**Visit note: robot arm for sorting waste beside a belt**

The customer is a specialist maker of sorting lines for demolition waste, selling through dealers who install and service them. They want 300 robot arms a year, each with its stand and gripper, to lift wood, metal and rubble off a moving belt into bins.

- **Belt:** 1.2 m wide, surface 0.8 m above the floor, far edge 2.8 m from the centre of the stand. Bins stand all round, so the arm must serve a full circle.
- **Load:** 16 kg at the tool face, gripper included. Count it at twice its weight for starts, stops and snags.
- **Pieces:** up to 8 kg and 10 to 70 mm across where they are held. They lie at any heading and lean on each other, so the gripper must take any heading and tilt 15° any way.
- **Pace:** a 90° swing at full reach and load in 1.5 s.
- **Faults:** nothing may drop when power or air fails. An axis that overruns its travel at full speed must not damage the arm.
- **Place:** unheated hall, thick dust, splashes. IP64.
- **Floor:** the stand may cover a circle of 1.05 m. Connections may overhang it.
- **Lifting:** dealers have a 1.2 t hoist, and arm and stand together must stay under that.
- **Service:** worn gripping parts must change on site with the gripper still mounted.

Given interfaces:
- Tool face to ISO 9409-1-50-7-M6, because dealers fit other tools.
- The customer's cabinet has servo channels for 400 V motors, 24 V outputs for brakes and valves, and reads positions over RS-485.
- Compressed air at 7 bar.
- Concrete floor.

## Design

## What the belt asks of the arm

The hardest pick is at the far edge with the gripper side-on. The wrist itself must then stand 2.8 m out, about 1.0 m above the floor. Pieces that lean rule out a four-axis arm, whose tool always hangs upright, so there are six axes, the last three meeting in one point.

I set the shoulder 350 mm out and 815 mm above the foot, the link at 1,200 mm and the forearm at 1,545 mm with a 145 mm offset. Greatest wrist reach is 350 + 1,200 + √(1,545² + 145²) = 3,102 mm. A 500 mm stand lifts plugs and boxes clear of what falls off the belt.

## Choices that shape the arm

| Question | Chosen | Rejected, and why |
|---|---|---|
| Wrist motors | Behind the elbow, driving three concentric shafts | In the wrist: 13.8 kg at 3.1 m adds 133 kg m² to the swing, against about 20 behind the elbow |
| Shoulder balance | None | Spring or gas strut: the static 3.0 kN m is within the drive's 4.8 kN m |
| Swing stop | Lever thrown over by a dog | Fixed block: it cannot allow a full turn |
| Gripping | Two toothed fingers | Suction: rubble and dirty wood do not seal |
| Cylinder bore | 80 mm | 63 mm: about 170 N at the tips, where 260 N is needed |

The price of the long shafts is seven ball-bearing guides in rubber rings, and a wrist with two oil rooms.

## Torque, axis by axis

Masses are estimates. A2 at full stretch carries 9.81 × (105×0.6 + 10×1.2 + 101×1.3 + 18×2.75 + 16×3.0) ≈ 3,000 N m. For the wrist I hang all 16 kg 234 mm ahead of its centre and 160 mm off the tool axis.

| Axis | Needed, N m | Rated / peak, N m | Ratio | Top speed |
|---|---|---|---|---|
| A1 | 3,000 to accelerate | 3,850 / 7,800 | 180 | 100°/s |
| A2 | 3,000 | 4,800 / 9,000 | 225 | 80°/s |
| A3 | 650 | 1,600 / 4,000 | 225 | 80°/s |
| A4 | 44 | 145 / 300 | 80 | 230°/s |
| A5 | 44 | 87 / 204 | 100 | 165°/s |
| A6 | 25 | 29 / 56 | 80 | 249°/s |

A1 and A2 each have a 27 N m motor: 27 × 180 × 0.8 efficiency gives A1's rating, rounded down. On A3, A5 and A6 the reducer sets the limit.

The A1 reducer's own bearings carry the arm. The controller holds A2 to 8,000 N m, so they see 8,000 + 250 kg × 9.81 × 0.35 m ≈ 8,900 N m of their 11,000. The rest is for the column, the A2 drive and the arm's vertical acceleration.

## Heavy root, light forearm

Base, column and link are ductile iron with walls of 10 to 13 mm. Beyond the elbow the castings are aluminium. The forearm tapers from 148 to 120 mm outside with an 11 mm wall. At 2 g its root carries about 1 kN m, or 7 MPa, so stiffness and casting decide the wall.

| Pieces | Material | Process |
|---|---|---|
| Stand | S235 | 25 mm rings laser-cut, 10 mm shell rolled, welded |
| Base, column, link arm | Ductile iron | Sand cast with cores, milled |
| Arm housing, forearm, wrist castings, connector boxes | A356 | Sand cast, machined |
| Motor plates, belt cover, gripper body and adapter | 6061-T6 | Milled |
| Gear housing | 6061-T6 | Turned |
| A4, A5 shafts | S355 | Drawn tube, turned ends brazed on |
| A6 shaft | C45 | Ground bar |
| Cartridge, quill, cross shafts, tool flange, crosshead | C45 | Turned, running surfaces ground |
| Stop lever and dog | 42CrMo4 | Sawn; dog milled |
| Lids, covers, valve plate | 5052-H32 | Laser-cut, bent where needed |
| Fingers | 450 HB wear steel | Laser-cut, fork milled |
| Guide bush | Phosphor bronze | Turned |
| Gripper case | ABS | Injection moulded |
| Gaskets; slot seal | Foam; NBR | Die-cut |

At 300 a year, patterns and cores suit the large hollow links. They ask for draft on the walls, and for machining stock where other parts must fit closely.

## A grip that survives lost air

The piston pulls to grip. Six bar on 4,712 mm² gives about 2,720 N after friction, or 1,360 N per finger on a 32 mm lever. At the tip that is 1,360 × 32 / 155 = 280 N. An 8 kg piece at 2 g weighs 157 N, and with friction of 0.3 it needs 157 / (2 × 0.3) = 262 N. The toothed jaws higher up give about 500 N. A pilot-operated check valve on the cylinder traps the air if a hose tears. The fingers then stay clamped on a piece, or a hand, with no air to open them, so the valve has a hand-operated vent. Its 8 mm button ends flush in an 11 mm hole in the case's top, where a fingertip can press it but a flat piece can't. While it is held down, the fingers can be pulled open. A gripped piece can then fall, so it must be supported first.

A round crosshead in a bronze bush takes the side force when only one finger meets the piece. Each finger turns on a 10 mm pull-out pin held by a set screw.

## Stopping an overrun

The polyurethane buffers take about 5 J/cm³. An 80 × 70 mm buffer has 352 cm³ and absorbs 1,750 J. Estimated impacts:

- A1: 1,550 J of 1,750
- A2: 1,420 J of 1,530
- A3: 375 J of 390
- A5: 51 J of 56

## One conduit from base to elbow

Motor and resolver leads, valve lead, earth and air hose fill 61% of a 48 mm conduit bore. It rolls as a loop round the post inside the base, where its bend travels half as far as A1 turns. It then follows the link arm and ends in the arm housing. Eight clamps hold it, including one on each side of A2 and A3. Two plain hoses run on in a loop from the forearm to the gripper.

Motors, brakes, resolvers, reducers, bearings, shaft seals, belts, valves, cylinder and connectors are bought.

## Building and servicing it

1. Bolt the base to its stand, then fit the A1 reducer, column, A1 motor, A2 reducer and motor, and link arm.
2. Build the arm on a bench: elbow drive, forearm, A4 and A5 shafts, then the finished wrist.
3. Hook the A4 and A5 motors into their belts on slides. The A6 shaft and motor go in last.
4. Join the arm to the link, then fit panel, boxes and gripper.

A tapped boss on the column takes an M20 eye bolt, rated 1,200 kg in a straight pull, to lift the arm. The pose that hangs level must be worked out. Setting pins hold A1, A2, A3 and A5 at a known angle. A4 and A6 have marks.

## Check against the brief

| Target | Verdict |
|---|---|
| Belt, 1.6 to 2.8 m out | Met: wrist reaches 3.08 m at picking height; the near edge takes about 142° of A3's 158° |
| Full circle | Met: 370° |
| 16 kg, at 2 g | Met by calculation; A6 is closest, 50 of 56 N m. Gripper about 6 kg, piece 8 |
| Any heading, 15° tilt | Not shown: A5 has ±130°, A4 and A6 ±350°, of which their hoses and stops must leave ±180° |
| 8 kg pieces, 10 to 70 mm | Size met: tips close to about 8 mm, jaws stand parallel at 80. Hold, 280 N for 262 at an assumed friction, to be tested on dirty pieces |
| 90° in 1.5 s | 1.4 s calculated at A1's rated torque and about 1,000 kg m²; to be tested |
| Power or air lost | Brakes close without current and a check valve traps the air; brake torque and air leakage to be tested |
| Overrun | Not shown on A1, A2, A3 and A5: the estimated energy leaves out a drive that still pushes, and the strength of the stops is to be worked out and tested. Missed on A4 and A6: no stops, and their hoses can tear. Each needs a buffered stop that acts before the hoses draw tight, which may cost room in the wrist and some of the ±350°. Still to be worked out: the impact energy, how far the hoses let each axis turn, and a stop that leaves ±180°, which a fixed block cannot |
| IP64, unheated hall | To be tested. The customer must give the lowest temperature, to settle oils and seals |
| Stand within 1.05 m | Met: 920 mm |
| Under 1.2 t | Met: 960 kg, estimated |
| Fingers changed on site | Met: open the gripper, which empties the grip side, shut off the air, then one set screw and one pin each |
| Tool face, cabinet, air | Met: seven M6 on 50 mm; 400 V, 24 V and RS-485; 7 bar regulated to 6 |
| Concrete floor | Eight M20 anchors; their pull in this concrete is to be worked out |

Weak spots:
- The A3 buffer has only 4% in hand, A2's 7% and A5's 9%. Before release I must work out the energies from weighed masses and the drive's push, and enlarge any buffer that falls short.
- At top speed the main motors bear only 58% of their rated torque without end. On A2 that is 2,780 N m, less than the 3,000 N m at full stretch. The rms torque of a picking cycle must be worked out; if it is over, A2 needs a larger motor.
- The base's 26 mm floor may see about 140 MPa in an emergency stop, an estimate to be tested.
- A heavy place low in the column's near wall stays unfed in casting. It is not drilled, but its load isn't worked out; it needs a chill or a feeder.

The model below still lacks the wrist stops, and I won't release it without them.

design.py (build123d, millimetres) builds the pieces and their assembly, and ends with product, the parts list, where each made piece names the folder of its shop programs. Its other words: bodies: what moves as one, the first standing still; joins: how the copies of a body hold; joints: a tree, each at 0 in the pose drawn; stops: copies that meet at the end of a range; loops: pins that close a linkage; couples: gears, screws, belts and cables; followers: pushed along until they touch; cables: drawn only; order: each copy with the way it comes from, and how far; show: about six seconds of the product at work; stands: false if it is held, hung or bolted down; mounted: what a wall, door or bench holds; along: threaded on before the wire is fixed; pushed: stays until it is moved on; yearly: how many are made in a year; spec: the ratings, loads, sizes and flows of such a product; drives: what moves each axis; tools: tool points with their payload. Part 1 of 7:

FILE: design.py
"""Long-reach six-axis arm for sorting waste, on its pedestal, with a pneumatic gripper."""

import math
from bisect import bisect
from functools import cache
from itertools import accumulate
from typing import NamedTuple

from build123d import *


# In the frame of each link x points forward along the link and y to the side of the main motors.

# ---------------------------------------------------------------- axes
FOOT = 500  # floor to the robot's foot
SHOULDER_OUT, SHOULDER_UP = 350, 815
LINK_LENGTH = 1200
ELBOW_OFFSET = 145
FOREARM_LENGTH = 1545
FLANGE_REACH = 158
POSE = {"A1": 30, "A2": -105, "A3": 126, "A4": 90, "A5": 0, "A6": -90}
RANGE = {"A1": (-185, 185), "A2": (-135, 35), "A3": (-120, 158), "A4": (-350, 350), "A5": (-130, 130), "A6": (-350, 350)}
RATIO = {"A1": 180, "A2": 225, "A3": 225, "A4": 80, "A5": 100, "A6": 80}

# ---------------------------------------------------------------- fits and screws
# Screws are set with thread locker, bearing rings with retaining compound, and machined joints closed with liquid gasket.
LEAD = 0.5  # lead-in chamfer, and the break of a cut edge that a hand meets
SLIP = 0.04  # comes off a pilot or a sliding shaft
WIDE_SLIP = 0.1  # comes off a pilot over 100 across
TIGHT = 0.01  # the interference of a bearing ring
EASE = 0.02  # the play of a bearing ring that slides into place
RAMP = 20  # degrees: the lead-in of a journal or of a lip seal's track
PITCH = {3: 0.5, 4: 0.7, 5: 0.8, 6: 1, 8: 1.25, 10: 1.5, 12: 1.75, 16: 2, 20: 2.5}
TAP_DRILL = {3: 2.5, 4: 3.3, 5: 4.2, 6: 5, 8: 6.8, 10: 8.5, 12: 10.2, 16: 14, 20: 17.5}
CLEARANCE = {3: 3.4, 4: 4.5, 5: 5.5, 6: 6.6, 8: 9, 10: 11, 12: 13.5, 16: 17.5, 20: 22}
HEAD = {3: 5.5, 4: 7, 5: 8.5, 6: 10, 8: 13, 10: 16, 12: 18, 16: 24, 20: 30}
COUNTERBORE = {3: 6.5, 4: 8, 5: 10, 6: 11, 8: 15, 10: 18, 12: 20, 16: 26, 20: 33}
LEAST_DRAFT, SCULPTED_DRAFT = 1.1, 4.5  # degrees
DRAFT = math.tan(math.radians(LEAST_DRAFT))
TOOLING_D = 8  # holes by which the castings are held down for milling
PLUG_SIZE, PLUG_PITCH = 10, 1  # plugs to DIN 908, and oil plugs with a taper thread to DIN 906
STUD = (8, 10)  # thread and length of the studs of bought clamps and buffers
LUG_T, LOCK_WASHERS = 1.5, {8: (8.4, 15, 0.8), 5: (5.3, 10, 0.6)}  # an earth lug lies on a toothed washer on bare metal, and its screw is set dry


class Bolts(NamedTuple):
    """A set of screws. Its plane is the face that they go into, with the normal toward their heads."""

    spots: list
    size: int
    length: float
    grip: float  # from that face to the underside of the heads
    sunk: float = 0  # depth of the counterbore over the heads
    standard: str = "ISO4762"

    @property
    def thread(self):
        return math.ceil(self.length - self.grip + 2 * PITCH[self.size])

    @property
    def drill(self):
        return math.ceil(self.thread + 2 * PITCH[self.size])


def polar(radius, angle):
    return radius * math.cos(math.radians(angle)), radius * math.sin(math.radians(angle))


def circle_of(pcd, count, start=0):
    return [polar(pcd / 2, start + 360 * k / count) for k in range(count)]


def rim(radius, angle, z):
    return (*polar(radius, angle), z)


def corners_of(width, height):
    return [(i * width / 2, j * height / 2) for i, j in ((1, 1), (-1, 1), (-1, -1), (1, -1))]


def facing(origin, normal, across=None):
    """A plane whose x lies along the piece's x, or along its y if the normal does."""
    return Plane(origin, across or ((0, 1, 0) if normal[0] else (1, 0, 0)), normal)


FORE, AFT, NEAR, FAR, UP, DOWN = (1, 0, 0), (-1, 0, 0), (0, 1, 0), (0, -1, 0), (0, 0, 1), (0, 0, -1)


# ---------------------------------------------------------------- motors, reducers, bearings
class Motor(NamedTuple):
    """Servo motor with brake and resolver. The flange lies on z = 0, the shaft points to -z."""

    square: float
    flange: float
    length: float
    pilot: float
    shaft: float
    shaft_length: float
    key: tuple  # width, height above the shaft
    bolts: Bolts
    sockets: tuple  # (x, z) of the power and the resolver socket, on the +y side
    plug_way: tuple


MAIN_MOTOR_BOLTS = Bolts(circle_of(200, 4, 45), 12, 40, 18)
A2_MOTOR_BOLTS = MAIN_MOTOR_BOLTS._replace(length=30)  # their holes stay blind over the oil room
MAIN_PILOT = 114.3  # the standard 180 servo flange
MAIN_MOTOR = Motor(180, 18, 275, MAIN_PILOT, 35, 79, (10, 3), MAIN_MOTOR_BOLTS, ((-35, 252), (20, 218)), FORE)
ELBOW_MOTOR = Motor(180, 18, 200, MAIN_PILOT, 35, 79, (10, 3), MAIN_MOTOR_BOLTS, ((25, 177), (-5, 143)), AFT)
WRIST_MOTOR = Motor(96, 10, 190, 80, 14, 30, (5, 2), Bolts(circle_of(100, 4, 45), 6, 20, 10), ((-17, 172), (17, 172)), DOWN)
MOTOR_PILOT_LENGTH = 4
SOCKET_RISE, SOCKET_REACH = 20, 15  # an angled socket's axis above the case, and its shoulder ahead of its post
PLUG_D, PLUG_LENGTH, PLUG_THREAD = 26, 55, 23  # M23 x 1 round plug


class Cycloidal(NamedTuple):
    """Two-stage cycloidal reducer. The case flange sits on z = 0, the output face looks to +z."""

    flange: float
    pilot: float
    pilot_length: float
    rim: float
    output: float
    face: float
    case_bolts: Bolts
    output_bolts: Bolts


BIG_REDUCER = Cycloidal(325, 284, 45, 75, 250, 85, Bolts(circle_of(304, 24), 12, 60, 35), Bolts([polar(105, 90 * k + a) for k in range(4) for a in (-20, 0, 20)], 16, 55, 28))
ELBOW_REDUCER = Cycloidal(240, 202, 35, 58, 176, 66, Bolts(circle_of(222, 12, 15), 10, 50, 28), Bolts(circle_of(140, 12, 15), 12, 50, 28))
OUTPUT_PILOT = 6  # depth of the recess that centres a link on an output
HUB_RELIEF, HUB_LAND = 6, 34  # an output bears on a land round a relief
PINION_D, PINION_BOLT = 50, Bolts([(0, 0)], 12, 35, 15)
PINION_WAY = 70  # bore for a reducer's input gear


class Bearing(NamedTuple):
    bore: float
    outside: float
    width: float

    @property
    def shoulder(self):
        return round(self.bore + 0.3 * (self.outside - self.bore), 1)

    @property
    def journal(self):
        return round(self.bore + TIGHT, 2)

    @property
    def housing(self):
        return round(self.outside - TIGHT, 2)

    @property
    def sliding_journal(self):
        return round(self.bore - EASE, 2)

    @property
    def sliding_housing(self):
        return round(self.outside + EASE, 2)


B607, B697, B6002, B6700, B6705 = Bearing(7, 19, 6), Bearing(7, 17, 5), Bearing(15, 32, 9), Bearing(10, 15, 4), Bearing(25, 32, 4)
B6800, B6805, B6806, B6900, B6909 = Bearing(10, 19, 5), Bearing(25, 37, 7), Bearing(30, 42, 7), Bearing(10, 22, 6), Bearing(45, 68, 12)
SMALL_SEAL, QUILL_SEAL, CHEEK_SEAL = (9, 16, 3), (28, 35, 4), (28, 35, 4)  # lip seals: shaft, bore, width
SEAL_SQUEEZE = 0.3  # the interference of a lip seal or a rubber ring


class StrainWave(NamedTuple):
    """Strain-wave gear unit with an input shaft of its own. The case flange sits on z = 0, the output face looks to +z."""

    flange: float
    pilot: float
    pilot_length: float
    body: float
    output: float
    face: float
    back: float  # how far the boss of the input bearing stands behind the flange
    input_bearing: Bearing  # in the case, between the mitre gear and the cam
    pilot_bearing: Bearing  # in the output flange, beyond the cam
    case_bolts: Bolts
    output_bolts: Bolts


A5_UNIT = StrainWave(107, 80, 6, 86, 70, 32, 12, B6002, B6900, Bolts(circle_of(96, 8, 22.5), 5, 16, 8), Bolts(circle_of(52, 8), 6, 16, 8, 7))
A6_UNIT = StrainWave(84, 56, 5, 66, 60, 26, 9, B6900, B697, Bolts(circle_of(75, 8, 22.5), 4, 14, 7), Bolts(circle_of(50, 8, 22.5), 4, 12, 7, 5))
# hollow-shaft unit for A4: the case sits on z = 0, the output ring is screwed on from behind
A4_CASE_D, A4_CASE_LENGTH, A4_CASE_PILOT, A4_RING_D, A4_FACE, A4_RING_PILOT, A4_PILOT_LENGTH = 118, 40, 90, 142, 58, 100, 4
A4_CASE_BOLTS = Bolts(circle_of(104, 8, 22.5), 6, 25, 12)
A4_RING_BOLTS = Bolts(circle_of(130, 12, 15), 5, 20, 8)


class Buffer(NamedTuple):
    """Polyurethane buffer on a steel plate with a stud. It is struck end on, and takes about 5 J a cubic centimetre."""

    d: float
    height: float
    stud: tuple = STUD


# ---------------------------------------------------------------- harness
CONDUIT_D, CONDUIT_BORE, SPARE_CONDUIT_D = 54.5, 48, 30  # corrugated conduit of nominal size 48
LOOM_D = 42  # the sleeve in which the arm's lines run on from the conduit's end
CLAMP_HEIGHT, CLAMP_BORE, CLAMP_BAND, CLAMP_SPAN, CLAMP_GAP, CLAMP_EAR_T = 40, 62, (25, 2.5), 100, 3, 5  # two-screw clamp with a rubber lining
CLAMP_BOLTS = Bolts([(0, 42), (0, -42)], 6, 12, CLAMP_GAP + CLAMP_BAND[1])
CLAMP_BITE, CLAMP_NUT = 0.5, (STUD[0], 13, 4)  # how much a lining or a seal is narrower than the conduit; thread, width and height of a thin nut

# ---------------------------------------------------------------- pedestal
PLATE = 25
PEDESTAL_D, PEDESTAL_WALL, PEDESTAL_SEAM = 740, 10, 1
TOP_RING_D, TOP_RING_BORE = 760, 520
FLOOR_RING_D, FLOOR_RING_BORE = 920, 640
ANCHORS, ANCHOR_HOLE_D = circle_of(840, 8, 22.5), 24  # for M20 floor anchors
SHELL_HEIGHT = FOOT - 3 * PLATE
HAND_HOLE_ANGLES, HAND_HOLE_Z, HAND_HOLE_CORNER = (-96, -64), (110, 310), 30  # the way to the A1 drain hose
DRAIN_ANGLE, DRAIN_Z = -54, 200  # the valve at the end of that hose
BASE_PLATE_D, BASE_PLATE_BORE = 690, 240
WASHER_T = 3
PLATE_BOLTS = Bolts([polar(315, side * (14 + 28 * k)) for side in (1, -1) for k in range(5)], 16, 50, PLATE + WASHER_T, standard="ISO4017")
FOOT_PCD = 470
FOOT_BOLTS = Bolts([polar(FOOT_PCD / 2, a) for a in (22.5, 112.5, 157.5, 202.5, 247.5, 337.5)], 20, 55, PLATE)
FOOT_PINS = [polar(FOOT_PCD / 2, a) for a in (67.5, 292.5)]
FOOT_PIN_D, FOOT_PIN_LENGTH = 16, 40
# The first pin is round and centres the base. The second is a diamond pin to DIN 6321 C, relieved toward the first, and only keeps it from turning.
DIAMOND_SHANK, DIAMOND_HEAD, DIAMOND_LAND, DIAMOND_FLANK = (12, 12), 22, 3.5, 30
DIAMOND_TIGHT = 0.02  # its ground shank is n6, a press fit in the base
FOOT_PIN_HOLES = list(zip(FOOT_PINS, (FOOT_PIN_D, DIAMOND_SHANK[0])))

# ---------------------------------------------------------------- base
DRUM_R, DRUM_TOP, DRUM_WALL = 292, 476, 12
DRUM_FLOOR, POST_HAUNCH = 30, (22, 50)  # the floor carries the tilting moment from the post to the feet
DRUM_WIDEST = 325  # the drum is drafted up and down from here
A1_SEAT = facing((0, 0, 440), UP)
POST_R, POST_WALL, A1_SEAT_R, SUMP_FLOOR = 160, 13, 168, 385  # the hollow post that carries the A1 reducer
FOOT_BOSS_D, FOOT_BOSS_HEIGHT, FOOT_PAD_D, FOOT_RELIEF = 46, 50, 56, 4
DRAINS = circle_of(440, 4)  # sintered plugs let water out and keep dust from coming in
SHELF_ANGLES, SHELF_TOP, SHELF_EDGE = (195, 310), 400, 5  # a web from post to drum carries the upper leg of the harness's loop, where its bend never comes
# A V-ring on the drum runs on a land under the column's rim
RIM_SEAL_R, RIM_SEAL_SIZE, RIM_LAND_RADII, RIM_LAND_Z = 286, (6.5, 8), (285, 295), 479
RIM_SEAL_PRELOAD = 0.7  # how far it is stretched onto its seat, and its lip bent
BAY_BACK, BAY_FRONT, BAY_HALF, BAY_BOTTOM = -412, -232, 150, 10  # the connector bay on the back of the drum
BAY_FACE = facing((BAY_BACK, 0, 168), AFT)
BAY_WINDOW, BAY_WINDOW_CORNER = (220, 240), 20
PANEL_SIZE, PANEL_CORNER, PANEL_T = (284, 300), 10, 4
PANEL_GASKET_T, PANEL_GAP = 6, 4  # spacers let the foam be squeezed by a third, which is more than the cast face strays
PANEL_SPACER, EARTH_SPACER = (6.4, 10, PANEL_GAP), (8.4, 14, PANEL_GAP)
PANEL_BOLTS = Bolts(corners_of(252, 270) + [(126, 0), (-126, 0), (0, 135), (0, -135)], 6, 20, PANEL_GAP + PANEL_T)
POWER_AT, POWER_WINDOW, POWER_HOOD, POWER_FLANGE_T = (62, 18), (36, 112), (46, 124, 92), 6  # size 24 heavy-duty connector
POWER_BOLTS = Bolts(corners_of(32, 130), 4, 10, PANEL_T)  # from inside
DATA_AT, AIR_AT, AIR_UNIT_SIZE = (-60, 60), (-60, -105), (100, 120, 90)
AIR_WAY, AIR_WAY_D = (AIR_AT[0], -70), 14
AIR_UNIT_BOLTS = Bolts([(AIR_WAY[0] + x, AIR_WAY[1]) for x in (-35, 35)], 6, 14, PANEL_T)  # from inside
EARTH_BOLT = Bolts([(126, -68)], 8, 20, PANEL_GAP + PANEL_T + LOCK_WASHERS[8][2] + LUG_T)  # through the panel into the casting
DATA_THREAD, AIR_THREAD, FINE_PITCH = 20, 16, 1.5
TOP_BLOCK = (-400, 80, 385)  # back, width, top
BAY_SIDE = facing((0, BAY_HALF, 300), NEAR)
BAY_BOLTS = Bolts([(x, 0) for x in (-262, -288, -388)], 8, 12, 0, standard="ISO7380")  # they close the threads for a cable guard
BAY_CLAMP_AT, BAY_CLAMP_TURN, BAY_CLAMP_PAD = (-286, 7, 38), -55, 36  # the fixed end of the harness
ACCESS_THREAD = (20, 9)  # a plug in the top block lets a driver down to that clamp
BOX_SIZE, BOX_DEPTH, BOX_WALL, BOX_CORNER, LID_T = (156, 256), 70, 5, 14, 4
BOX_SEATS = [facing((-334, side * BAY_HALF, 152), (0, side, 0)) for side in (1, -1)]
BOX_BOLTS = Bolts(corners_of(70, 214), 6, 12, BOX_WALL)
GASKET_T, GASKET_CORNER, LID_SPACER = 3, 24, (5.3, 8, 2)  # the spacers let the foam be squeezed by a third
LID_BOLTS = Bolts(corners_of(134, 234), 5, 16, LID_T + LID_SPACER[2])
BOX_WAY_D, GROMMET_REACH = 68, 8  # a grommet seals both the box and the casting behind it
MOTOR_LEAD_D, RESOLVER_LEAD_D, BOND_D = [15, 15, 13, 11, 11, 11], 7, 4  # screened flexing leads of A1 to A6, and the boxes' earth leads
POWER_LEADS = list(zip([22, *MOTOR_LEAD_D, BOND_D], [(-4, -19), (-8, 3), (14, -5), (22, 10), (6, 9), (11, 22), (-3, 21), (-22, 12)]))  # diameter and place in the way: connector, A1 to A6, earth
SIGNAL_LEADS = [(8, (0, 0)), *zip([*6 * [RESOLVER_LEAD_D], BOND_D], [polar(14, a) for a in (135, 180, 225, 45, 0, 315, 90)])]
BOX_EARTH_BOLT = Bolts([(0, 102)], 5, 10, LOCK_WASHERS[5][2] + 2 * LUG_T)
LID_STUD, LID_STUD_FLANGE, LID_NUT = (5, 10), (6.5, 0.8), (8, 4.7)
BOARD_SIZE, BOARD_T, BOARD_RISE = (110, 170), 1.6, 16
BOARD_BOLTS = Bolts(corners_of(100, 160) + [(50, 0), (-50, 0)], 3, 8, BOARD_T)
BOARD_POST_D, BOARD_HOLE_D, BOARD_WINDOW_D = 12, 3.2, 40  # the leads come up through the window
RESOLVER_SOCKETS, DATA_SOCKET = [(x, y) for x in (-38, 38) for y in (21, 0, -21)], (36, 66)
TERMINAL_BOLTS, TERMINAL_WINDOW_D = Bolts(BOARD_BOLTS.spots, 3, 8, 2), 62
DRUM_PLUGS = [(104, 430), (116, 420)]  # angle, height; the harness's loop is greased through them
DRUM_SCREWS, DRUM_BOLT = [(172, 427), (140, 97), (140, 71)], Bolts([(0, 0)], 6, 10, 0, standard="ISO7380")  # they close the threads for cable holders

# ---------------------------------------------------------------- rotating column
# rows of a sculpted body: x, z0, z1, y0, y1, and how full the section is on the near and the far side
COLUMN_ROWS = [
    (-250, 440, 560, -40, 120, 3, 4),
    (-190, 415, 640, -40, 182, 4, 5),
    (-110, 385, 727, -40, 214, 5, 6),
    (0, 370, 824, -40, 222, 5, 6),
    (120, 400, 908, -40, 206, 5, 6),
    (230, 490, 966, -40, 180, 5, 6),
    (300, 556, 986, -40, 162, 5.5, 6),
    (350, 594, 990, -40, 154, 6, 6),
    (400, 620, 983, -40, 148, 6, 6),
    (450, 656, 959, -40, 143, 6, 6),
    (490, 703, 920, -40, 138, 6, 6),
    (515, 754, 873, -38, 130, 5, 5),
    (525, 797, 833, -25, 105, 4, 4),
]
COLUMN_PARTING, COLUMN_WALL = 30, 12
RIM_R, RIM_UNDER, RIM_TOP = 325, 480, 500
WELL_EDGE, WELL_CORNER = 132, 60  # the open well in which the A1 motor stands
A1_HUB = facing((0, 0, A1_SEAT.origin.Z + BIG_REDUCER.face), DOWN)
A1_MOTOR_SEAT = facing((0, 0, 570), UP, NEAR)
A1_HUB_R, DOME_R, DOME_FOOT_R = 128, 176, 196
DOME_RELIEF = 20  # the hub is cored out inside its bolt ring
A2_SEAT = facing((SHOULDER_OUT, -45, SHOULDER_UP), FAR)
A2_MOTOR_SEAT = facing((SHOULDER_OUT, 30, SHOULDER_UP), NEAR, AFT)
A2_SEAT_R, RECESS_R, RECESS_MOUTH_R = 170, 134, 148
FORK_PADS, FORK_PAD_Y, FORK_PAD_PITCH, FORK_PAD_D = (67, -67), 228, 66, 44  # pads for the transport pockets
FORK_PAD_SEAT = facing((0, FORK_PAD_Y, 629), NEAR)
FORK_BOLTS = Bolts(corners_of(2 * FORK_PADS[0], FORK_PAD_PITCH), 16, 16, 0, standard="ISO7380")
TIE_PAD_SEAT, TIE_PAD_SIZE = facing((-112, 222, 620), NEAR), (28, 64)
COLUMN_EYE, COLUMN_EYE_D = (118, 663), 42
LIFTING_SEAT, LIFTING_BOSS_D = facing((SHOULDER_OUT, COLUMN_PARTING, 997), UP), 64
LIFTING_EYE, LIFTING_POST_D = Bolts([(0, 0)], 20, 30, 0), 40  # an M20 eye bolt to DIN 580 goes into a solid post under the boss
# The harness comes up through the rim at a slope, and is clamped there on a tab of the slot's cover
HARNESS_R, HARNESS_ANGLE, HARNESS_SKEW, HARNESS_SLOPE = 242, 255, 11, 40
HARNESS_SLOT, HARNESS_SLOT_AT = (128, 60), (14, 0)
SLOT_COVER_SIZE, SLOT_COVER_AT, SLOT_COVER_CORNER, SLOT_COVER_T, SLOT_COVER_HOLE = (158, 90), (17, 0), 6, 4, (104, 60)
SLOT_TAB, SLOT_CLAMP_AT = 42, 24  # along the tab
SLOT_SEAL_T, SLOT_SEAL_SQUEEZE, SLOT_SEAL_HOLE = 3, 0.5, (84, CONDUIT_D - CLAMP_BITE)
SLOT_COVER_BOLTS = Bolts([(x, side * y) for x, y in ((-34, 37), (6, 37), (84, 26)) for side in (1, -1)], 6, 16, SLOT_SEAL_T - SLOT_SEAL_SQUEEZE + SLOT_COVER_T)
A1_OIL_PLUGS, A1_OIL_WAY = (212.5, 237.5), 72  # filler, and vent and level hole, in the dome
CLAMP_R, CLAMP_ANGLES, TIE_ANGLES = 302, (178, 112, 68), (102, 78)
RIM_TIES = circle_of(610, 4, 50)
EAR_ANGLE, EAR_R = 166, 360
BRACKET_SIZE, BRACKET_T, BRACKET_HEEL = (44, 105, 56), 5, 30  # foot, height, width
BRACKET_TOP, DRIVER_WAY_D = 70, 16
BRACKET_BOLTS = Bolts([(0, 14), (0, -14)], 8, 20, BRACKET_T)

# ---------------------------------------------------------------- link arm
LINK_ROWS = [
    (-174, -174, 174, -266, -106, 5, 5),
    (70, -168, 168, -266, -106, 5, 5),
    (200, -147, 147, -262, -108, 4.5, 4.5),
    (400, -133, 133, -256, -112, 4, 4),
    (620, -121, 121, -252, -114, 4, 4),
    (860, -113, 113, -252, -114, 4, 4),
    (1030, -113, 113, -258, -110, 4.5, 4.5),
    (1150, -132, 132, -264, -106, 5, 5),
    (1338, -138, 138, -266, -106, 5, 5),
]
LINK_ENDS = dict(start=(174, "z"), end=(138, "z"))
LINK_PARTING, LINK_WALL = -186, 10
LINK_NEAR, LINK_FACE, LINK_FAR = -106, A2_SEAT.origin.Y - BIG_REDUCER.face, -270
LINK_HUBS = [(0, BIG_REDUCER, 160), (LINK_LENGTH, ELBOW_REDUCER, 122)]  # x, reducer, radius of the hub
HUB_RIM, COVER_T, COVER_DIAMETERS = 30, 3, [2 * r - 6 for _, _, r in LINK_HUBS]
COVER_BOLTS = [Bolts(circle_of(2 * r - HUB_RIM, 6), 6, 12, COVER_T, standard="ISO7380") for _, _, r in LINK_HUBS]
LINK_WINDOWS, LINK_WINDOW = (300, 880), (170, 64)  # the harness runs inside the link between them
LINK_PADS, LINK_PAD_D = facing((0, LINK_FAR + 2, 0), FAR), 26  # for the conduit clamps and the earth lug
LINK_CLAMP_SPOTS = [(195, 0), (1020, 0)]
LINK_EARTH_BOLT = Bolts([(1020, 48)], 8, 12, LOCK_WASHERS[8][2] + LUG_T)
LINK_FRONT_PAD, LINK_FRONT_PAD_SIZE = facing((1000, LINK_NEAR + 2, 0), NEAR), (70, 110)
LINK_ROOT_PAD = facing((190, LINK_NEAR + 8, 0), NEAR)
HUB_RIB_R, HUB_RIB_ANGLES, HUB_RIB_T = 194, (98, 160), 24  # round the front of the shoulder hub

# ---------------------------------------------------------------- arm housing and forearm
ARM_BACK, ARM_NOSE = -245, 400
ARM_ROWS = [
    (ARM_BACK, -16, 304, -78, 78, 6, 6),
    (-205, -62, 298, -84, 82, 5.5, 6),
    (-150, -122, 284, -92, 88, 4.5, 6),
    (-85, -168, 272, -97, 92, 4, 6),
    (0, -186, 258, -98, 94, 3.6, 6),
    (75, -160, 250, -98, 94, 3.6, 6),
    (140, -100, 244, -97, 94, 3.4, 5),
    (215, -22, 240, -95, 93, 3, 4),
    (290, 38, 237, -93, 92, 2.4, 2.6),
    (350, 52, 238, -93, 93, 2, 2),
    (ARM_NOSE, 52, 238, -93, 93, 2, 2),
]
ARM_WALL, ARM_HALF = 13, 98.5
A3_SEAT = facing((0, LINK_FACE + ELBOW_REDUCER.face, 0), FAR)
A3_MOTOR_TURN = 332  # the elbow motor stands askew on its pad
A3_MOTOR_SEAT = facing((0, ARM_HALF, 0), NEAR, (polar(1, A3_MOTOR_TURN)[0], 0, polar(1, A3_MOTOR_TURN)[1]))
A3_PAD_R, A3_SEAT_R = 122, 136
ARM_BACK_FACE = facing((ARM_BACK, 0, ELBOW_OFFSET), AFT)
ARM_NOSE_FACE = facing((ARM_NOSE, 0, ELBOW_OFFSET), FORE)
BULKHEAD, BULKHEAD_T, NOSE_T, SHAFT_WAY = -196, 20, 26, 58
GUARD, GUARD_WAY = (60, 2, 564), 60.2  # a tube round the A4 shaft, from bearing to bearing, keeps the harness off it
BELT_ROOM = (84, 290)
BULKHEAD_TIES = [polar(45, a) for a in (50, 230, 270, 310)]
ARM_TIES = [(-150, 215), (150, 160), (240, 160), (-150, -40)]  # where both walls lie square to the drill
RETAINER = (5.3, 15, 1.2)  # large washers that lap over the shaft bearings' outer rings
RETAINER_BOLTS = Bolts(circle_of(80, 2, 110), 5, 10, RETAINER[2], standard="ISO7380")
BEARING_FLOAT = 0.5  # the front shaft bearing is bonded on its journal, and slides back in its seat as the housing warms
A3_OIL_PLUGS, A3_PLUG_Y, A3_OIL_R = [(270, 200), (305, 172)], -25, 92  # angle and radius: filler and vent when they are turned up, drain when down
KEEL_SIZE, KEEL_REACH = (86, 50), (12, 52)  # the pad round the first plug: its section, and how far it reaches to the near and the far side
KEEL_BOLTS = Bolts([(0, 27), (0, -27)], 6, 10, 0)  # they close the threads for a drip tray
ARM_WAY, ARM_WAY_D = (248, 82), 56  # the harness leaves the housing here
ARM_INLET_D = 62  # and enters here, where its conduit is clamped on an angle
ANGLE_SIZE, ANGLE_T, ANGLE_CLAMP_Z = (32, 48, 38), 4, 30  # foot, height, width
ANGLE_BOLTS = Bolts([(CLAMP_HEIGHT + 21, y) for y in (9, -9)], 6, 16, ANGLE_T)
BELT_EYE, BELT_EYE_D = (-214, 197), 32
MOTOR_PITCH, MOTOR_PLATE_SIZE, MOTOR_PLATE_T, MOTOR_PLATE_CORNER = 105, (140, 108), 12, 3
MOTOR_PLATE_BOLTS = Bolts(corners_of(112, 56), 6, 25, MOTOR_PLATE_T)
MOTOR_PLATE_PINS, MOTOR_PLATE_PIN, PIN_FIT = [(56, 0), (-56, 0)], (6, 20), 0.05
# The A4 and A5 motors stand on slides. Each is brought in near the middle, hooked into its belt and drawn out, while the A6 motor's plate is still off.
SLIDE_ENDS, SLIDE_CORNER, SLIDE_WASHER, BELT_SET, BELT_SLACK = (-48, 50), 18, (6.4, 12, 1.6), 2, 12
SLIDE_BOLTS = MOTOR_PLATE_BOLTS._replace(grip=MOTOR_PLATE_T + SLIDE_WASHER[2])
SLIDE_FOAM_T = 4.5  # closes the gap between plate and slide
WRIST_MOTOR_AT = {"A4": MOTOR_PITCH, "A6": 0, "A5": -MOTOR_PITCH}
VALVE_SEAT = facing((0, 0, 295), UP)
VALVE_PLATE_SIZE, VALVE_PLATE_T, VALVE_HEEL, VALVE_LIP = (385, 190), 4, 200, 50
VALVE_PLATE_BOLTS = Bolts([(-120, 0), (20, 0), (160, 0)], 10, 20, VALVE_PLATE_T)
VALVE_AT, VALVE_SIZE = (-90, 58), (170, 66, 68)
VALVE_BOLTS = Bolts([(VALVE_AT[0] + x, VALVE_AT[1]) for x in (-70, 70)], 6, 14, VALVE_PLATE_T)
REGULATOR_AT, REGULATOR_SIZE = (130, 62), (50, 50, 76)
REGULATOR_BOLTS = Bolts([(REGULATOR_AT[0] + x, REGULATOR_AT[1]) for x in (-16, 16)], 6, 14, VALVE_PLATE_T)

WRIST_BACK = -308  # the wrist's mounting face, from the wrist centre
FOREARM_END = FOREARM_LENGTH + WRIST_BACK - ARM_NOSE
FOREARM_TUBE = [(16, 74), (250, 73), (520, 67), (750, 60), (FOREARM_END - 12, 60)]  # x, radius
FOREARM_WALL, FOREARM_FLANGE_D, FOREARM_SPIGOT, SPIGOT_LENGTH = 11, 186, 140, 5
FOREARM_BOLTS = Bolts(circle_of(166, 12, 15), 8, 30, FOREARM_TUBE[0][0])
WRIST_BOLT = Bolts([(0, 0)], 6, 25, FOREARM_END - FOREARM_TUBE[-1][0])
WRIST_BOLT_SPOTS, WRIST_BOLT_LEAN = circle_of(136, 8, 22.5), 5  # the screws lean outward, so that a straight driver passes the forearm

# ---------------------------------------------------------------- wrist, from the wrist centre
GEAR_HOUSING_D, GEAR_HOUSING_PILOT = 152, 116
GEAR_SEAM_X, GEAR_SEAM = -214, (1.5, 1)  # width, depth
A4_SEAT = -250
WRIST_HOUSING_BACK = A4_SEAT + A4_FACE
WRIST_ROWS = [
    (WRIST_HOUSING_BACK, -73, 73, -73, 73, 2, 2),
    (-165, -71, 71, -71, 71, 2, 2),
    (-135, -65, 65, -65, 65, 2, 2),
    (-115, -56, 56, -59, 59, 2.3, 2.3),
    (-97, -46, 46, -53, 53, 2.8, 2.8),
    (-75, -37, 37, -49, 49, 3.5, 3.5),
    (-55, -35, 35, -48, 48, 4, 4),
    (-30, -35, 35, -48, 48, 4, 4),
]
HEAD_R, HEAD_END_R, HEAD_HALF = 60, 56, 50
CARTRIDGE_SEAT, CARTRIDGE_FIT = facing((-132, 0, 0), AFT), 58
CARTRIDGE_D, CARTRIDGE_FLANGE, CARTRIDGE_BOLTS = 56, 76, Bolts(circle_of(66, 4, 45), 4, 16, 8)
TRUNNION_D, TRUNNION_FLANGE, TRUNNION_SEAT = 28, 45, 42
TRUNNION_BOLTS = Bolts(circle_of(36, 4, 45), 3, 10, 4.5)
A5_SEAT = facing((0, HEAD_HALF, 0), NEAR)
CHEEK_INNER, CHEEK_OUTER, CHEEK_R, CHEEK_TIP_R = 52, 72, 68, 29
BELT_WAY_R, BELT_WAY_DEPTH = 23, 7
NOSE_PINION = 90  # the second cross shaft of the A6 drive
NOSE_WALL = 4  # a swell on the nose's back keeps this wall behind the flange of that shaft's trunnion
A6_SEAT = facing((120, 0, 0), FORE)
NOSE_ROWS = [(66, -66, 66, -16, 16, 4), (80, -70, 70, -26, 26, 4), (98, -66, 66, -37, 37, 3.4), (110, -58, 58, -42, 42, 2.8), (120, -49, 49, -44, 44, 2.3)]  # x, y0, y1, z0, z1, fullness
DRIVE_CHEEK_ROWS = [(-66, -66, 66, 97), (20, -63, 63, 97), (55, -50, 50, 88), (85, -37, 37, 74), (112, -27, 27, 60)]  # x, z0, z1, crown
CHEEK_STOCK = 2  # on the joint face, where its pattern is parted
CHEEK_BOLTS = Bolts([(78, 13), (78, -13), (98, 19), (98, -19)], 6, 16, 4, 30)
CHEEK_PIN_AT, CHEEK_PIN = (88, 0), (8, 20)  # it carries the torque of A5 into the swing frame
BELT_COVER_T, BELT_COVER_EDGE, BELT_COVER_POCKET = 19, 6, 11
BELT_COVER_BOLTS = Bolts([polar(CHEEK_R - 13, a) for a in (80, 145, 215, 280)] + [(66, 32), (66, -32)], 4, 20, 13, 6)
# tool flange to ISO 9409-1-50-7-M6
TOOL_FLANGE_D, TOOL_FLANGE_T, TOOL_CENTRING, TOOL_CENTRING_DEPTH, TOOL_PIN_D, TOOL_SPIGOT = 63, 12, 31.5, 6, 6, 24
TOOL_PIN, *TOOL_THREADS = circle_of(50, 8, 270)
TOOL_BOLTS = Bolts(TOOL_THREADS, 6, 20, 12, 8)
HEAD_OIL_WAY = 12  # the head's gear room has a plug at the top and at the bottom
NOSE_PLUG_AT, NOSE_PLUG_LEAN, NOSE_OIL_WAY = (92, 0, 33), 27, 22  # the plug of the nose's gear room
NECK_PLUG_AT, NECK_PLUG_ANGLES, NECK_PLUG_LEAN, NECK_OIL_WAY = (-135, 64), (230, 310), 17, 26  # oil behind these plugs shows that a seal of the quill leaks

# ---------------------------------------------------------------- end stops
# Each meets its buffer just past the range. At full speed and reach, with payload, rotors and the fall while it is crushed,
# A1 brings 1550 J, A2 1420 J, A3 375 J and A5 51 J; the buffers take 1750, 1530, 390 and 56.
A1_BUFFER, A2_BUFFER, A3_BUFFER, A5_BUFFER = Buffer(80, 70), Buffer(70, 80), Buffer(50, 40), Buffer(30, 16, (6, 6))
# A1 goes more than once round, so its stop is a lever, which a dog on the column throws over from one buffer to the other.
STOP_PIVOT, STOP_LEAN, STOP_BUFFER_AT = facing((0, -297.5, 150), FAR), 15, 247
LEVER_WIDTH, LEVER_T, LEVER_ENDS = 40, 60, (-25, 309)
STOP_SHOULDER, STOP_THREAD, STOP_SCREW_HEAD, STOP_SPACER = (25, 80), (20, 27), (36, 18), (25.2, 36, 8)  # shoulder screw to ISO 7379
STOP_BOSS_D, STOP_BOSS_Y = 56, -240
STOP_FRAME, STOP_FRAME_Z, STOP_FRAME_WALL = [(180, -398), (230, -165)], (324, 412), 20  # half of its plan
DOG_SEAT, DOG_LENGTH, DOG_SIDES, DOG_HEIGHT, DOG_FOOT, DOG_TOOTH = facing((0, 309, RIM_UNDER), UP), 108, (-13, 32), 55, 18, 36
DOG_BOLTS, DOG_PIN = Bolts([(40, 0), (-40, 0)], 12, 35, RIM_TOP - RIM_UNDER), (16, 40)
# A2: two ears on the link arm, and a hollow lug between two buffers on the column.
REAR_EAR_ANGLE, FRONT_EAR_ANGLE, LINK_EAR_SIZE, LINK_EAR_Y, A2_OVERRUN = 55, 46, (70, 42), -49, 1.5
A2_STOP_R, A2_STOP_Y, A2_LUG_RADII, A2_LUG_TOP, A2_LUG_WALL, A2_LUG_END = 203, -81, (166, 253), -117, 14, 20
A2_STOPS = [(REAR_EAR_ANGLE + A2_OVERRUN - RANGE["A2"][0], 1), (360 - FRONT_EAR_ANGLE - A2_OVERRUN - RANGE["A2"][1], -1)]  # where an ear meets its buffer, and the way that it comes
# A3: a hollow wedge on the arm housing, whose buffers meet the flanks of the link arm. The harness enters through it.
A3_STOP_R, A3_STOP_ANGLE, A3_STOP_Y, A3_WEDGE_TOP = 330, sum(RANGE["A3"]) / 2, -150, -180
A3_WEDGE, A3_WEDGE_BORE, A3_WEDGE_WALL = (59, 13, 70), 84, 14  # radii of its ends, and their distance
# A5: the swing frame's nose meets a buffer that stands half sunk in the neck of the wrist housing.
A5_BUFFER_AT, A5_BUFFER_LEAN, A5_BUFFER_ROOM, NECK_WALL = (-111, 42.5), 30, 35, 19

# ---------------------------------------------------------------- mastering
# A setting pin drops through two reamed holes when A1 and A5 stand at 0, A2 at -90 and A3 at 90; plugs close the holes in service.
# Two marks meet when A4 or A6 stands at 0. The resolver board keeps each motor's angle within that turn.
MASTER_D, MASTER_DEPTH, MARK = 8, 8, (2, 1.5)
A1_MASTER_AT, A1_MASTER_BOSS = polar(279, 290), (16, 30)
A2_MASTER_R, A2_MASTER_ANGLE, A3_MASTER_R, MASTER_TAB = 200, 230, 158, (24, 14, 45)
A5_MASTER_AT = (-42, 0)
A4_MARKS, A6_MARK_X = (-198, -187), 116

# ---------------------------------------------------------------- wrist drives
BELT_PITCH, BELT_LINE, BELT_T = 5, 0.57, 1.7  # HTD 5M
GROOVE_D, GROOVE_DEPTH, TOOTH_TIP = 3.2, 2.1, 0.45
ARM_PULLEY_TEETH, ARM_PULLEY_WIDTH, PULLEY_FLANGE_D, PULLEY_BORE, PULLEY_LENGTH = 40, 17, 70, 45, 18
WRIST_PULLEY_TEETH, WRIST_PULLEY_WIDTH = 18, 10
ARM_BELT_WIDTH, WRIST_BELT_WIDTH, WRIST_BELT_LENGTH = 15, 9, 275
ROLLER_AT, ROLLER_D, ROLLER_HUB_D, ROLLER_THROW, ROLLER_ROOM_D = (NOSE_PINION / 2, 15.8), 30, 14, 2, 36  # it bears on the wrist belt's back, and is set on its eccentric hub
ROLLER_BOLT = Bolts([(ROLLER_AT[0] + ROLLER_THROW, ROLLER_AT[1])], 5, 20, 11.5, standard="ISO7380")
PULLEY_X = {"A5": -243, "A4": -222}
A4_TUBE, A5_TUBE, A6_BAR = (40, 2.5, 1440), (22, 2.5, 1580), (10, 1696)  # stock sizes, length
A4_HEX, A5_HEX, A6_SQUARE, A6_SQUARE_LENGTH, A6_TIP = 32, 19, 8, 20, 1.5
# The A4 and A5 shafts can slide 2 in their sockets in the wrist. A rubber pad on the motor's shaft keeps the A6 shaft home in its socket.
SHAFT_PAD, PAD_SQUEEZE = (A6_SQUARE, 6), 0.5
SLEEVE_X = 373
GLUE_GAP = 0.1  # also the gap of a brazed socket
# Sealed ball bearings in rubber rings carry each inner shaft in the tube round it, so close together that it whirls only above its top speed.
A5_GUIDES, A6_GUIDES, GUIDE_LENGTH, GUIDE_LIP = (-60, 560, 1180), (170, 560, 950, 1340), 8, 0.6


class Mitre(NamedTuple):
    """Mitre gear with its apex at the origin and its hub toward +z."""

    module: float
    teeth: int
    face: float
    hub: float
    mounting: float
    screw: float  # where its set screw bears on the flat
    bore: float
    bearing: Bearing  # whose inner ring takes its thrust


BIG_MITRE, SMALL_MITRE = Mitre(2, 26, 9, 38, 46, 38, B6805.bore, B6805), Mitre(1.25, 20, 5.5, 18, 30, 17, B607.bore, B607)
A5_MITRE = BIG_MITRE._replace(hub=26, mounting=HEAD_HALF - A5_UNIT.back, screw=33, bore=14, bearing=A5_UNIT.input_bearing)
A6_MITRE = SMALL_MITRE._replace(mounting=A6_SEAT.origin.X - NOSE_PINION - A6_UNIT.back, bore=8, bearing=A6_UNIT.input_bearing)
FLAT = 1  # depth of the flat that drives a gear or pulley


def pulley_d(teeth):
    return round(teeth * BELT_PITCH / math.pi - 2 * BELT_LINE, 2)


class Turned(NamedTuple):
    """A round piece along z from 0: (diameter, up to z) of each step outside, and of each step of its bore."""

    outside: list
    inside: list = []
    tips: tuple = (LEAD, LEAD)  # chamfers of its two ends
    mouths: tuple = (LEAD, LEAD)  # and of its bore's
    ramps: tuple = ()  # diameters that run down to the next step in a lead-in cone

    @property
    def length(self):
        return self.outside[-1][1]


# The tubes are silver-brazed into the pulley shafts and onto the spigots of the shaft ends, and each shaft is then straightened between centres.
A4_PULLEY_SHAFT = Turned([(PULLEY_BORE - SLIP, PULLEY_LENGTH), (B6909.shoulder - 1, 26), (B6909.journal, 40), (B6909.bore - 0.2, 80)], [(B6805.housing, 32), (A4_TUBE[0] - 2 * A4_TUBE[1], 55), (A4_TUBE[0] + GLUE_GAP, 80)])
A5_PULLEY_SHAFT = Turned([(PULLEY_BORE - SLIP, PULLEY_LENGTH), (50, 20), (33, 43), (B6805.shoulder, 46), (B6805.journal, 55), (B6805.bore - 0.2, 95)], [(26, 39), (A5_TUBE[0] - 2 * A5_TUBE[1], 70), (A5_TUBE[0] + GLUE_GAP, 95)])
A4_SHAFT_END = Turned([(A4_TUBE[0] - 2 * A4_TUBE[1] - GLUE_GAP, 25), (A4_TUBE[0], 39), (36, 69)], [(26, 69)], tips=(LEAD, 2.5), mouths=(3, LEAD))
A5_SHAFT_END = Turned([(A5_TUBE[0] - 2 * A5_TUBE[1] - GLUE_GAP, 20), (A5_TUBE[0], 42), (21, 66)], [(13, 66)], tips=(LEAD, 1.5), mouths=(1, LEAD))
JOURNAL_SLEEVE = Turned([(B6909.bore - SLIP, 30)], [(A4_TUBE[0] + GLUE_GAP, 30)])
GUIDE_SLEEVE = Turned([(B6705.bore - SLIP, 12)], [(A5_TUBE[0] + GLUE_GAP, 12)])
COUPLING_X, COUPLING_SCREW_Z, KEYWAY_END, RUN_OUT_D = -252, 14, 22.5, 6  # its keyway runs out in a cross hole
COUPLING = Turned([(24, 45)], [(WRIST_MOTOR.shaft, 26), (A6_SQUARE, 45)], mouths=(LEAD, 2))
# Each shaft of a mitre gear steps down toward the gear: a journal, a hardened track for the seal, and the gear's seat, whose flat passes the lip without touching it.
# The far bearing is pressed onto its journal against a shoulder, and floats in the housing. The one at the gear is pressed into the housing, and the shaft slides into it.
CARTRIDGE = Turned([(CARTRIDGE_FLANGE, 8), (CARTRIDGE_D - SLIP, 62), (48, 94)], [(B6806.outside + 2, 48), (B6806.sliding_housing, 59), (QUILL_SEAL[1], 87), (B6805.housing, 94)])
QUILL_X, QUILL_SOCKET, QUILL_RAMPS, STEM_RAMPS = -114, 26, (B6806.journal, QUILL_SEAL[0]), (B6800.journal, SMALL_SEAL[0])
QUILL = Turned([(B6806.shoulder, 26), (B6806.journal, 37), (QUILL_SEAL[0], 60.5), (B6805.sliding_journal, 84)], [(B6800.sliding_housing, 59), (SMALL_SEAL[1], 78), (B607.housing, 84)], mouths=(2.5, LEAD), ramps=QUILL_RAMPS)
A6_INPUT_X, A6_INPUT_SOCKET = -86, 15
A6_INPUT = Turned([(16, 24), (B6800.shoulder, 26), (B6800.journal, 33), (SMALL_SEAL[0], 49.5), (B607.sliding_journal, 76)], [(A6_SQUARE, 20)], mouths=(2, LEAD), ramps=STEM_RAMPS)
TRUNNION = Turned([(TRUNNION_D - SLIP, 12), (TRUNNION_FLANGE - 1, 16.5), (CHEEK_SEAL[0], 26), (B6805.journal, 34)], [(B607.housing, 6), (SMALL_SEAL[1], 29), (B6800.sliding_housing, 34)])
CROSS_SHAFT_Y, WRIST_PULLEY_BORE, WRIST_PULLEY_FLANGE, PULLEY_PINCH = 76, 10, 1, 0.5  # the pulley stands so far beyond the shaft's end, and is drawn against its collar
CROSS_SHAFT = Turned([(WRIST_PULLEY_BORE - EASE, 10.5), (B6800.shoulder, 12), (B6800.journal, 19), (SMALL_SEAL[0], 39.5), (B607.sliding_journal, 66)], ramps=STEM_RAMPS)
BELT_WASHER = (4.3, 30, 1.25)  # the wrist pulleys' outer flange, which comes off to change the belt
PULLEY_BOLT = Bolts([(0, 0)], 4, 8, BELT_WASHER[2] + PULLEY_PINCH, standard="ISO7380")
GEAR_HOUSING = Turned([(GEAR_HOUSING_D, WRIST_HOUSING_BACK - 1 - WRIST_BACK)], [(GEAR_HOUSING_PILOT, A4_SEAT - A4_CASE_BOLTS.grip - WRIST_BACK), (A4_CASE_PILOT, A4_SEAT - WRIST_BACK), (A4_CASE_D + 4, 100), (A4_RING_D + 2, WRIST_HOUSING_BACK - 1 - WRIST_BACK)])
TOOL_FLANGE = Turned([(TOOL_SPIGOT - SLIP, 2.5), (TOOL_FLANGE_D, 2.5 + TOOL_FLANGE_T)], [(12, 2.5 + TOOL_FLANGE_T - TOOL_CENTRING_DEPTH), (TOOL_CENTRING, 2.5 + TOOL_FLANGE_T)])

# ---------------------------------------------------------------- gripper, from the face of the tool flange
ADAPTER_T, ADAPTER_HALF, ADAPTER_BOTTOM, ADAPTER_TOP = 20, 46, -30, 40
GRIP_X = 76
BODY_LENGTH, BODY_HALF, BODY_TOP, BODY_BOTTOM, BODY_CORNER = 132, 54, -19, -76, 10
BODY_BOLTS = Bolts([(ADAPTER_T / 2, y) for y in (-35, 35)], 8, 50, 37, 9)
CYLINDER_SQUARE, CYLINDER_CORNER, CYLINDER_LENGTH, CYLINDER_BORE = 95.5, 11.75, 79, 80  # ISO 21287 size 80, stroke 25
GRIP_STROKE = (-5, 20)  # shut, open
ROD_D, ROD_OUT, ROD_THREAD = 20, 10, (12, 20)  # the rod end with female thread to ISO 21287: how far it stands out when drawn in, and its thread
PORT_THREAD, PORT_PITCH = 9.73, 0.907  # G1/8
PIVOT_Y, PIVOT_Z, PIVOT_D, PIVOT_LENGTH = 43, -62, 10, 80
PIVOT_SCREWS = [(120, side * PIVOT_Y) for side in (1, -1)]
FINGER_T, FINGER_SLOT, FINGER_SLOT_TOP, BUSH_RELIEF = 12, 12.6, -36, 1
GUIDE_BORE, GUIDE_SEAT, CROSSHEAD_UNDER, CROSSHEAD_GAP = 44, 50, 10, 30  # the crosshead slides in a bronze bush, which takes the side force of a lone finger
CROSSHEAD_HEIGHT = BODY_TOP - ROD_OUT + GRIP_STROKE[0] - PIVOT_Z + CROSSHEAD_UNDER
CROSSHEAD_BLANK = Turned([(GUIDE_BORE - 2 * SLIP, CROSSHEAD_HEIGHT), (9.4, CROSSHEAD_HEIGHT + 4), (ROD_THREAD[0], CROSSHEAD_HEIGHT + 17)], tips=(LEAD, 1.2))
GUIDE_BUSH = Turned([(GUIDE_SEAT - 2 * SLIP, BODY_TOP - BODY_BOTTOM)], [(GUIDE_BORE, BODY_TOP - BODY_BOTTOM)])
GREASE_Z, GREASE_WAY, NIPPLE_THREAD = -56, 4, Bolts([(0, 0)], 6, 5, 0)
DRIVE_PIN_Y, DRIVE_PIN_D, DRIVE_PIN_LENGTH, DRIVE_PIN_SPOT = 11, 8, 28, 10
DRIVE_PIN_HOLE = DRIVE_PIN_D - 0.02  # a press fit

DRIVE_BUSH, DRIVE_ROLLER = (DRIVE_PIN_D + SLIP, 10, FINGER_T), (10, 14, FINGER_T)  # a hardened ring on a dry bush rolls in each finger's fork
JAWS = [((-3, -62), (-3, -108.2)), ((-10, -108.2), (-16, -151))]  # top and foot of the two toothed edges
JAW_PITCH, JAW_NOTCH = 6, (5, 2.5)  # length, depth
FINGER_OUTLINE = [(-41, 11), (-30, 14), (-18, 10), (8, 13), (17, 2), (31, -40), (29, -100), (9, -150), (-14, -158), *JAWS[1][::-1], *JAWS[0][::-1], (10, -46), (5, -24), (-8, -14), (-30, -14), (-41, -11)]
CASE_SIZE, CASE_CORNER, CASE_EDGE, CASE_WALL, CASE_DRAFT = (110, 122, 130), 24, 6, 3, 1
CASE_SEAM_Z, CASE_SEAM = 104, 1  # its crown steps in
CASE_SLEEVE = Turned([(12, 4), (14.5, 5)], [(CLEARANCE[8], 5)])  # flanged compression limiter
CYLINDER_BOLTS = Bolts(corners_of(72, 72), 8, 100, CYLINDER_LENGTH + CASE_SLEEVE.length)  # through case and cylinder into the body
AIR_PORTS, HOSE_D = [(30, 11), (30, -11)], 8  # in the cylinder's end cap, and above them in the case: grip, release
VENT_AT, VENT_D = (16, 55), 8  # the button that vents the check valve by hand: distance and angle from the valve's axis
PALM_AT, PALM_BUFFER = (121, 0), (20, 26)
SCRAP_SIZE, SCRAP_AT, SCRAP_DIP = (540, 2 * (PIVOT_Y - 3), 36), (158, 0, -160), 6

BASE = Pos(0, 0, FOOT) * Rot(0, 0, 180 - POSE["A1"])
COLUMN = BASE * Rot(0, 0, POSE["A1"])
LINK = COLUMN * Pos(SHOULDER_OUT, 0, SHOULDER_UP) * Rot(0, POSE["A2"], 0)
ARM = LINK * Pos(LINK_LENGTH, 0, 0) * Rot(0, POSE["A3"], 0)
SHAFTS = ARM * Pos(0, 0, ELBOW_OFFSET)
CENTRE = SHAFTS * Pos(FOREARM_LENGTH, 0, 0)
WRIST = CENTRE * Rot(POSE["A4"], 0, 0)
FORK = WRIST * Rot(0, POSE["A5"], 0)
TOOL = FORK * Pos(FLANGE_REACH, 0, 0) * Rot(POSE["A6"], 0, 0)


# ================================================================ sculpted bodies
def section(x, y0, y1, z0, z1, n, mid, slope, side):
    """The outline across X at x: y0 to y1 wide at height mid, z0 to z1 high. n: 2 an ellipse, 3 full, 6 nearly square; (above, below) if they differ. Both halves lean in from mid by slope, the draft."""
    y, half, edges = (y0 + y1) / 2, (y1 - y0) / 2, []
    for high, power in zip((z1 - mid, z0 - mid), n if isinstance(n, tuple) else (n, n)):
        if abs(high) < 1e-6:
            edges.append(Edge.make_line((x, y1, mid), (x, y0, mid)))
            continue
        lean = min(slope * abs(high), 0.6 * half)
        turns = [k * math.pi / 400 for k in range(401)]
        rise = [abs(math.sin(t)) ** (2 / power) if 0 < k < 400 else 0 for k, t in enumerate(turns)]
        fine = [(x, y + (half - lean * r) * math.copysign(abs(math.cos(t)) ** (2 / power), math.cos(t)), mid + high * r) for t, r in zip(turns, rise)]
        run = [0, *accumulate(math.dist(a, b) for a, b in zip(fine, fine[1:]))]
        steps = [(bisect(run, s := run[-1] * k / 12) - 1, s) for k in range(1, 12)]
        points = [fine[0], *(Vector(fine[i]) + (Vector(fine[i + 1]) - Vector(fine[i])) * ((s - run[i]) / (run[i + 1] - run[i])) for i, s in steps), fine[-1]]
        ways = [Vector(0, -lean, way * high).normalized() * (run[-1] / 12) for way in (1, -1)]
        edges.append(Edge.make_spline(points, ways, parameters=list(range(13)), scale=False))
    return Wire([edges[side < 0], Edge.make_line((x, y0, mid), (x, y1, mid))] if side else edges)


def rounded(s, depth, how):
    """Rows that close the end s over depth: a "dome", a barrel about "y" or "z" (which narrows at its tip, for draft), or "flat" with an edge of that radius."""
    x, y0, y1, z0, z1, n, mid = s
    y, out = (y0 + y1) / 2, []
    for f in (0.12, 0.2, 0.3, 0.4, 0.5, 0.6, 0.7, 0.8, 0.87, 0.93, 0.97, 0.99, 1):
        fy, fz = {"dome": (f, f), "y": (1, f), "z": (f, 1 - (1 - f) ** 4 * 1.3), "flat": (1, 1)}[how]
        edge = abs(depth) * (1 - f) * (how == "flat")
        out.append((x + depth * (1 - math.sqrt(1 - f * f)), y + (y0 - y) * fy + edge, y + (y1 - y) * fy - edge, mid + (z0 - mid) * fz + edge, mid + (z1 - mid) * fz - edge, n, mid))
    return out


def tip(depth):
    """How far short of its row a rounded end stops."""
    return depth * (1 - math.sqrt(1 - 0.12**2))


def even(rows):
    """Rows at even steps, on curves that pass through the given ones and never overshoot them: a loft through uneven sections bulges."""
    flat = [(*r[:5], *(r[5] if isinstance(r[5], tuple) else (r[5], r[5])), r[6]) for r in rows]
    steps = [math.hypot(b[0] - a[0], max(abs(v - u) for u, v in zip(a[1:5], b[1:5]))) for a, b in zip(flat, flat[1:])]
    rates = [[(v - u) / h for u, v in zip(a, b)] for a, b, h in zip(flat, flat[1:], steps)]
    slopes = [rates[0], *([2 * p * q / (p + q) if p * q > 0 else 0 for p, q in zip(a, b)] for a, b in zip(rates, rates[1:])), rates[-1]]
    out, count = [], min(max(round(sum(steps) / 15), 20), 40)
    for i in range(count):
        s, k = i * sum(steps) / (count - 1), 0
        while k < len(steps) - 1 and s > steps[k]:
            s, k = s - steps[k], k + 1
        t, h = s / steps[k], steps[k]
        r = [(1 + 2 * t) * (1 - t) ** 2 * a + t * (1 - t) ** 2 * h * p + t * t * (3 - 2 * t) * b + t * t * (t - 1) * h * q for a, b, p, q in zip(flat[k], flat[k + 1], slopes[k], slopes[k + 1])]
        out.append((*r[:5], (r[5], r[6]), r[7]))
    return out


def laid(rows, wall, start, end, past):
    rows = [(*r[:5], r[5] if len(r) > 5 else 2.5, r[6] if len(r) > 6 else (r[3] + r[4]) / 2) for r in rows]
    if wall:
        slope = lambda k, i: (rows[min(k + 1, len(rows) - 1)][i] - rows[max(k - 1, 0)][i]) / (rows[min(k + 1, len(rows) - 1)][0] - rows[max(k - 1, 0)][0])
        rows = [(r[0], *(r[i] + wall * math.hypot(1, slope(k, i)) * (1 if i % 2 else -1) for i in range(1, 5)), *r[5:]) for k, r in enumerate(rows)]
    for way, how in ((1, start), (-1, end)):
        first, rest = (rows[0], rows[1:]) if way > 0 else (rows[-1], rows[-2::-1])
        first = (first[0] + way * (wall if how else -past * bool(wall)), *first[1:])
        rows = ((rounded(first, way * max(how[0] - wall, 1), how[1]) if how else [first]) + rest)[::way]
    return even(rows)
